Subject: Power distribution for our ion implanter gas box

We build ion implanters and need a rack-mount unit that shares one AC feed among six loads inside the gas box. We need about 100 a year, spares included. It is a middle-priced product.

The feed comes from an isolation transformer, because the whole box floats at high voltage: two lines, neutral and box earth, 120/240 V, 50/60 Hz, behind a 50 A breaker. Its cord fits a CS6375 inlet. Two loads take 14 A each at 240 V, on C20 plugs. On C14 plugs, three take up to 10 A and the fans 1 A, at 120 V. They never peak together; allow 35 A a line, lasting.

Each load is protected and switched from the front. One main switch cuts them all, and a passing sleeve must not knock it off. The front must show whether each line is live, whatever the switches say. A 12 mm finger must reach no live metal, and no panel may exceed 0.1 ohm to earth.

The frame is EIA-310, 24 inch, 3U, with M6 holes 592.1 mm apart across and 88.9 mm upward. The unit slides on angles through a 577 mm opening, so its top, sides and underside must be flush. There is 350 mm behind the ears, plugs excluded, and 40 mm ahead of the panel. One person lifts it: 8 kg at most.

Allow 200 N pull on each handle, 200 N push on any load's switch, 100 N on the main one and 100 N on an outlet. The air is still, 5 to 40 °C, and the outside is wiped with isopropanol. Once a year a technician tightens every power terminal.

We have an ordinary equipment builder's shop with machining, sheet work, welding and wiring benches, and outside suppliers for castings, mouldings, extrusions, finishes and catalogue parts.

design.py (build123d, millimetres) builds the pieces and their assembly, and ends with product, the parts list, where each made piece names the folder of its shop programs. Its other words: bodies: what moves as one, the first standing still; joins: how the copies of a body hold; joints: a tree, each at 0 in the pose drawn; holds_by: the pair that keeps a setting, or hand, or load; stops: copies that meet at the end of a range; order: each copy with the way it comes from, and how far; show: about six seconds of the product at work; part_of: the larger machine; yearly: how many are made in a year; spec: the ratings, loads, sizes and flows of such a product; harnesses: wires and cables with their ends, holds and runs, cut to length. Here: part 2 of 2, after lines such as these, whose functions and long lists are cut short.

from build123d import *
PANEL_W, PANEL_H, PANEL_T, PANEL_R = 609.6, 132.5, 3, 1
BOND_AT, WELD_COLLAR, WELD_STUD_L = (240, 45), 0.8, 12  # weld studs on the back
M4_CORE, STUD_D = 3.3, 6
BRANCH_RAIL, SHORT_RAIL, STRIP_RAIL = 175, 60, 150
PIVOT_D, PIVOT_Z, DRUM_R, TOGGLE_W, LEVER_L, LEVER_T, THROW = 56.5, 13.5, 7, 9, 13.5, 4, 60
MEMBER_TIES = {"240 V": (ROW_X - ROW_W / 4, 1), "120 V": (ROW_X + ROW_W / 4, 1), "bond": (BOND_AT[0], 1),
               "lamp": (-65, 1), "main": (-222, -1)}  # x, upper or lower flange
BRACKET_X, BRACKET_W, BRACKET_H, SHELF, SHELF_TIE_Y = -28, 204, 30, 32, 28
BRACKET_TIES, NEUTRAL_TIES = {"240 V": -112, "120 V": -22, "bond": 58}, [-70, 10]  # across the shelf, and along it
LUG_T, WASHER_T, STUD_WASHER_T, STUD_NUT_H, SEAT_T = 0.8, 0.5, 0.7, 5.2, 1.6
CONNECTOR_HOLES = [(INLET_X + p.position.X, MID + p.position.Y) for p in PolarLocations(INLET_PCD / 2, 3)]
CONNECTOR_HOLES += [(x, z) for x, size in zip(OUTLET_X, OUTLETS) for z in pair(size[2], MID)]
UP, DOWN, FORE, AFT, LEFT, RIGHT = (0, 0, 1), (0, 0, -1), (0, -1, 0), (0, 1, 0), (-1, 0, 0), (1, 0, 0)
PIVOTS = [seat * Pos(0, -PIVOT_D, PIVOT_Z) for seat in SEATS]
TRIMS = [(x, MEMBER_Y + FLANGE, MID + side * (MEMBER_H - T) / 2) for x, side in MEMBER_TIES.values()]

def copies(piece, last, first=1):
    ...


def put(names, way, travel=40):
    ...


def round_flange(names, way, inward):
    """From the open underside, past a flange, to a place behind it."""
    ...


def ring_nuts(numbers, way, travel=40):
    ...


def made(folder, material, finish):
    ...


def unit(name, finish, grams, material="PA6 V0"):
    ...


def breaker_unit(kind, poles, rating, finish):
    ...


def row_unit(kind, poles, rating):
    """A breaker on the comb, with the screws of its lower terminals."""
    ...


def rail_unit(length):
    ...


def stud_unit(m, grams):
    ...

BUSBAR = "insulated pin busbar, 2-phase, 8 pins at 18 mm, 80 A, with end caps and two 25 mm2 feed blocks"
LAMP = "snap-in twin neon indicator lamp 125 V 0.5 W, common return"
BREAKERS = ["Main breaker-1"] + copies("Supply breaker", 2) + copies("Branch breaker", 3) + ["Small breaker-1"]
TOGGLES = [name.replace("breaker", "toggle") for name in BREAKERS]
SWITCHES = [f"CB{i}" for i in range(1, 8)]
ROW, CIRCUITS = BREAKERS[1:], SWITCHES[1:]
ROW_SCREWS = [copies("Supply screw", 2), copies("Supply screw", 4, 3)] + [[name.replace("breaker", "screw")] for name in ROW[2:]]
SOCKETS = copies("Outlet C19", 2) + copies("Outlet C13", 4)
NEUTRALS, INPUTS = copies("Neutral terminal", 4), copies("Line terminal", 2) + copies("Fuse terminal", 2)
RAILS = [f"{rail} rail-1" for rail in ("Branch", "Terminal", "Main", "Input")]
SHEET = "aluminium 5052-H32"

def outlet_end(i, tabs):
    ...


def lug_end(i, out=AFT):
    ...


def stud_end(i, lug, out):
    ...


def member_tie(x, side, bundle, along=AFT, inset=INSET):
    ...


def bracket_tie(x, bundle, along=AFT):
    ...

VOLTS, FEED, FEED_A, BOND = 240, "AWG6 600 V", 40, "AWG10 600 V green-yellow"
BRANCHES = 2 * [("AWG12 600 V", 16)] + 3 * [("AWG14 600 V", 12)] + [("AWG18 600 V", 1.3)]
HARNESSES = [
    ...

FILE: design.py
    {"name": "Panel earth", "after": "@front",
     "ends": {"panel": {"on": "Bond stud-1", "by": "ring M6", "at": (BOND_AT[0], PANEL_T + SEAT_T, BOND_AT[1]), "out": UP, "row": AFT, "after": "Bond washer-1"},
              "stud": stud_end(0, 1, FORE)},
     "holds": {"member": member_tie(*MEMBER_TIES["bond"], 6), "bracket": bracket_tie(BRACKET_TIES["bond"], 6)},
     "runs": [["panel", 145, "member", 100, "bracket", 92, "stud"]], "wires": [["PE", "panel.1", "stud.1", BOND]]},
    *[{"name": f"{CIRCUITS[i]} earth", "after": "@rear", "ends": {"bar": lug_end(i + 1), "out": outlet_end(i, ["PE"])},
       "runs": [["bar", mm, "out"]], "wires": [["PE", "bar.1", "out.PE", f"{BRANCHES[i][0]} green-yellow"]]}
      for i, mm in enumerate([150, 125, 102, 86, 78, 84])],
]

product = {
    "name": "Gas box AC power distribution chassis",
    "yearly": 100,
    "part_of": "ion implanter gas box",
    "pieces": {
        "Chassis": made("chassis", SHEET, "aluminium"),
        "Front panel": made("front_panel", SHEET, "#b3ab9b paint"),
        "Cover": made("cover", SHEET, "aluminium"),
        "Rear panel": made("rear_panel", SHEET, "aluminium"),
        "Cross member": made("cross_member", SHEET, "aluminium"),
        "Main saddle": made("main_saddle", SHEET, "aluminium"),
        "Input saddle": made("input_saddle", SHEET, "aluminium"),
        "Pocket": made("pocket", SHEET, "black paint"),
        "Tie bracket": made("tie_bracket", SHEET, "aluminium"),
        "Earth bar": made("earth_bar", "brass C360", "tin"),
        "Handle": made("handle", "aluminium 6063-T6", "black anodised"),
        "Panel post": made("panel_post", "aluminium 6061-T6", "aluminium"),
        "Branch rail": rail_unit(BRANCH_RAIL), "Main rail": rail_unit(SHORT_RAIL),
        "Input rail": rail_unit(SHORT_RAIL), "Terminal rail": rail_unit(STRIP_RAIL),
        "Comb busbar": unit(BUSBAR, "light grey plastic", 100),
        **breaker_unit("Main", 2, "C 50 A", "black plastic"),
        **row_unit("Supply", 2, "C 20 A"), **row_unit("Branch", 1, "G 15 A"), **row_unit("Small", 1, "D 1.6 A"),
        "Indicator bezel": unit(LAMP, "#cfc9c2 plastic", 8),
        "Lamp lens": unit(LAMP, "#f6f2e6 plastic", 0.3, "PC V0"),
        "Edge trim": unit("adhesive-lined grommet edging for 2 mm sheet", "black plastic", 0.5),
        "Bracket trim": unit(f"adhesive-lined grommet edging for 2 mm sheet, cut to {BRACKET_W}", "black plastic", 2.5),
        "Line terminal": unit("DIN-rail feed-through terminal, AWG20 to AWG6, 600 V 57 A IP20, grey", "grey plastic", 17),
        "Neutral terminal": unit("DIN-rail feed-through terminal, AWG20 to AWG6, 600 V 57 A IP20, white", "white plastic", 17),
        "Fuse terminal": unit("DIN-rail fuse terminal IP20, with carrier and ceramic fuse 5 x 20, 250 V 0.5 A", "black plastic", 18),
        "Line bridge": unit("insulated plug-in reducing bridge, 2-way, 32 A", "red plastic", 4, "copper"),
        "Neutral bridge": unit("insulated plug-in bridge, 4-way, 10 mm pitch, 57 A", "red plastic", 8, "copper"),
        "End stop": unit("DIN-rail screw end stop", "black plastic", 10),
        "Inlet": unit("flanged locking inlet CS6375, 3-pole 4-wire, 125/250 V 50 A", "grey plastic", 300),
        "Outlet C19": unit("panel outlet IEC 60320 C19 250 V 20 A", "black plastic", 25),
        "Outlet C13": unit("panel outlet IEC 60320 C13 250 V 15 A", "black plastic", 15),
        "Earth stud": {"bought": "STUD M6x20"},  # its flush head is wider than the shank
        "Earth washer": unit("toothed lock washer 6.4 x 11", "zinc steel", 0.3, "spring steel"),
        "Earth nut": {"bought": "ISO4032 M6"},
        "Bond stud": stud_unit(STUD_D, 1),
        "Bond washer": {"bought": "ISO7089 M8"},  # lies round the stud's collar, and seats the lug on the bare panel
        "Weld stud": stud_unit(4, 0.4),
        "Pocket washer": {"bought": "DIN137 M4"},
        "Pocket nut": {"bought": "ISO4032 M4"},
        "Flush screw": {"bought": "ISO10642 M3x10", "finish": "zinc steel"},
        "Bar screw": {"bought": "ISO10642 M4x10", "finish": "zinc steel"},
        "Post screw": {"bought": "ISO10642 M4x10", "finish": "zinc steel"},
        "Handle washer": {"bought": "DIN137 M4"},
        "Handle screw": {"bought": "ISO7045 M4x25"},
        "Rail screw": {"bought": "ISO7045 M4x8"},
        "Saddle screw": {"bought": "ISO7045 M3x8"},
        "Lug washer": {"bought": "DIN137 M4"},
        "Lug screw": {"bought": "ISO7045 M4x8"},
        "Rear screw": {"bought": "ISO7045 M3x8"},
        "Cover screw": {"bought": "ISO10642 M3x10", "finish": "zinc steel"},
        "Connector screw": {"bought": "ISO7045 M3x12"},
        "Connector nut": {"bought": "ISO10511 M3"},
        "Rail washer": {"bought": "ISO7089 M3"},
        "Lock nut": {"bought": "ISO10511 M3"},
        "Rear clinch nut": {"bought": "CLINCH M3"},
        "Cover clinch nut": {"bought": "CLINCH M3"},
        "Side clinch nut": {"bought": "CLINCH M3"},
        "Foot clinch nut": {"bought": "CLINCH M3"},
        "Rail clinch nut": {"bought": "CLINCH M4"},
    },
    "bodies": {"frame": ["Chassis-1"], **{cb: [toggle] for cb, toggle in zip(SWITCHES, TOGGLES)}},
    "joins": [
        # nuts and studs are clinched: the sheet flows into their knurl and undercut
        *[[c, "Chassis-1", "press"] for c in copies("Rear clinch nut", 7) + copies("Cover clinch nut", 6) + ["Earth stud-1"]],
        *[[c, "Cover-1", "press"] for c in copies("Rear clinch nut", 10, 8)],
        *[[c, "Cross member-1", "press"] for c in copies("Side clinch nut", 4) + copies("Rail clinch nut", 2)],
        *[[c, "Main saddle-1", "press"] for c in copies("Foot clinch nut", 10, 7) + copies("Rail clinch nut", 4, 3)],
        *[[c, "Input saddle-1", "press"] for c in copies("Foot clinch nut", 4) + copies("Rail clinch nut", 6, 5)],
        *[[c, "Tie bracket-1", "press"] for c in copies("Foot clinch nut", 6, 5)],
        ["Earth stud-2", "Rear panel-1", "press"],
        # end stops snap on like the rest, and their own screws then clamp the rail
        *[[c, RAILS[i], "snap"] for i, row in enumerate([ROW, NEUTRALS, BREAKERS[:1], INPUTS]) for c in row + copies("End stop", 2 * i + 2, 2 * i + 1)],
        # the bridges' sprung prongs grip the terminals' current bars
        *[["Neutral bridge-1", c, "press"] for c in NEUTRALS], *[[f"Line bridge-{c[-1]}", c, "press"] for c in INPUTS],
        # edging sticks by its own adhesive
        *[[c, "Cross member-1", "glue"] for c in copies("Edge trim", len(TRIMS))], ["Bracket trim-1", "Tie bracket-1", "glue"],
        ["Indicator bezel-1", "Front panel-1", "snap"],
        *[[c, "Front panel-1", "weld"] for c in ["Bond stud-1", *copies("Weld stud", 2)]],  # by capacitor discharge, before the powder coat
    ],
    # each breaker's own link and latch hold its toggle
    "joints": [{"name": cb, "type": "hinge", "on": "frame", "moves": cb, "at": p.position, "axis": -p.x_axis.direction, "range": [0, THROW],
                "holds_by": [toggle, breaker]} for cb, p, toggle, breaker in zip(SWITCHES, PIVOTS, TOGGLES, BREAKERS)],
    "stops": [{"joint": cb, "at": at, "between": [toggle, breaker]} for cb, toggle, breaker in zip(SWITCHES, TOGGLES, BREAKERS) for at in (0, THROW)],
    "order": [
        {"put": ["Chassis-1"]},
        round_flange(copies("Rear clinch nut", 2), FORE, RIGHT), round_flange(copies("Rear clinch nut", 7, 3), FORE, LEFT),
        round_flange(copies("Cover clinch nut", 3), UP, RIGHT), round_flange(copies("Cover clinch nut", 6, 4), UP, LEFT),
        put(["Earth stud-1"], UP),
        {"group": "input", "steps": [
            {"put": ["Input saddle-1"]}, put(copies("Foot clinch nut", 4), DOWN), put(copies("Rail clinch nut", 6, 5), UP),
            put(["Input rail-1"], DOWN), put(copies("Rail screw", 6, 5), DOWN),
            *[put([c], DOWN, 80) for c in INPUTS + copies("End stop", 8, 7) + copies("Line bridge", 2)]]},
        {"group": "bracket", "steps": [{"put": ["Tie bracket-1"]}, put(copies("Foot clinch nut", 6, 5), DOWN), put(["Bracket trim-1"], AFT)]},
        put(["@input"], DOWN, 140), put(["@bracket"], DOWN, 140), put(["Terminal rail-1", "Earth bar-1"], DOWN, 140),
        put(copies("Flush screw", 8) + copies("Bar screw", 2), UP), put(copies("Rail washer", 2), DOWN, 140), put(copies("Lock nut", 2), DOWN, 140),
        *[put([c], DOWN, 140) for c in NEUTRALS + copies("End stop", 4, 3) + ["Neutral bridge-1"]],
        {"group": "main", "steps": [
            {"put": ["Main saddle-1"]}, put(copies("Foot clinch nut", 10, 7) + copies("Rail clinch nut", 4, 3), AFT),
            put(["Main rail-1"], FORE), put(copies("Rail screw", 4, 3), FORE, 60),
            put([BREAKERS[0], TOGGLES[0]], FORE, 80), put(copies("End stop", 6, 5), FORE, 80)]},
        {"group": "breakers", "steps": [
            {"put": ["Cross member-1"]},
            put(copies("Side clinch nut", 2), RIGHT), put(copies("Side clinch nut", 4, 3), LEFT), put(copies("Rail clinch nut", 2), AFT),
            put(["@main"], AFT, 80), put(copies("Saddle screw", 4), FORE, 60), put(copies("Edge trim", len(TRIMS)), AFT),
            put(["Branch rail-1"], FORE, 60), put(copies("Rail screw", 2), FORE, 60),
            *[put([breaker, toggle, *screws], FORE, 80) for breaker, toggle, screws in zip(ROW, TOGGLES[1:], ROW_SCREWS)],
            put(copies("End stop", 2), FORE, 80), put(["Comb busbar-1"], DOWN)]},
        put(["@breakers"], FORE, 120), put(copies("Flush screw", 10, 9), LEFT), put(copies("Flush screw", 12, 11), RIGHT),
        {"group": "rear", "steps": [
            {"put": ["Rear panel-1"]}, put(["Earth stud-2"], AFT), put(["Inlet-1", *SOCKETS], AFT, 70),
            put(copies("Connector screw", len(CONNECTOR_HOLES)), AFT), put(copies("Connector nut", len(CONNECTOR_HOLES)), FORE, 70),
            *ring_nuts([3, 4], FORE, 70)]},
        put(["@rear"], AFT, 70), put(copies("Rear screw", 7), AFT),
        *ring_nuts([1], DOWN, 140), put(copies("Lug washer", 8), DOWN, 140), put(copies("Lug screw", 8), DOWN, 140),
        {"group": "front", "steps": [
            {"put": ["Front panel-1"]}, put(["Bond stud-1", *copies("Weld stud", 2)], AFT),
            put(["Indicator bezel-1", *copies("Lamp lens", 2)], FORE), put(copies("Handle", 2), FORE), put(["Pocket-1", *copies("Panel post", 2)], AFT),
            put(copies("Handle washer", 4) + copies("Pocket washer", 2), AFT), put(copies("Handle screw", 4) + copies("Pocket nut", 2), AFT, 50),
            put(["Bond washer-1"], AFT), *ring_nuts([5], AFT)]},
        put(["@front"], FORE, 50), put(copies("Post screw", 2), LEFT), put(copies("Post screw", 4, 3), RIGHT), *ring_nuts([2], DOWN, 140),
        {"group": "cover", "steps": [{"put": ["Cover-1"]}, put(copies("Rear clinch nut", 10, 8), FORE)]},
        put(["@cover"], DOWN), put(copies("Cover screw", 6), DOWN), put(copies("Rear screw", 10, 8), AFT),
    ],
    "harnesses": HARNESSES,
    "show": [{"light": True, "seconds": 1}, *[{"move": {cb: THROW}, "seconds": 0.6} for cb in SWITCHES],
             {"move": {cb: 0 for cb in SWITCHES}, "seconds": 1}],
    # watts: what the feed passes on without end, of which about 27 are lost inside
    "spec": {"size": [PANEL_W, None, PANEL_H], "grams": 6900, "volts": VOLTS, "watts": VOLTS * FEED_A, "range_c": [5, 40],
             "mates": [["Front panel-1", "rack 24"], *[[rail, "DIN rail"] for rail in RAILS],
                       ["Inlet-1", "CS6375 inlet"], *[[c, "C19 outlet"] for c in SOCKETS[:2]], *[[c, "C13 outlet"] for c in SOCKETS[2:]]],
             "loads": [*[{"on": c, "newtons": 200, "way": FORE} for c in copies("Handle", 2)],
                       {"on": "Supply breaker-2", "newtons": 200, "way": AFT}, {"on": "Main breaker-1", "newtons": 100, "way": AFT},
                       {"on": "Outlet C19-2", "newtons": 100, "way": FORE}]},
}
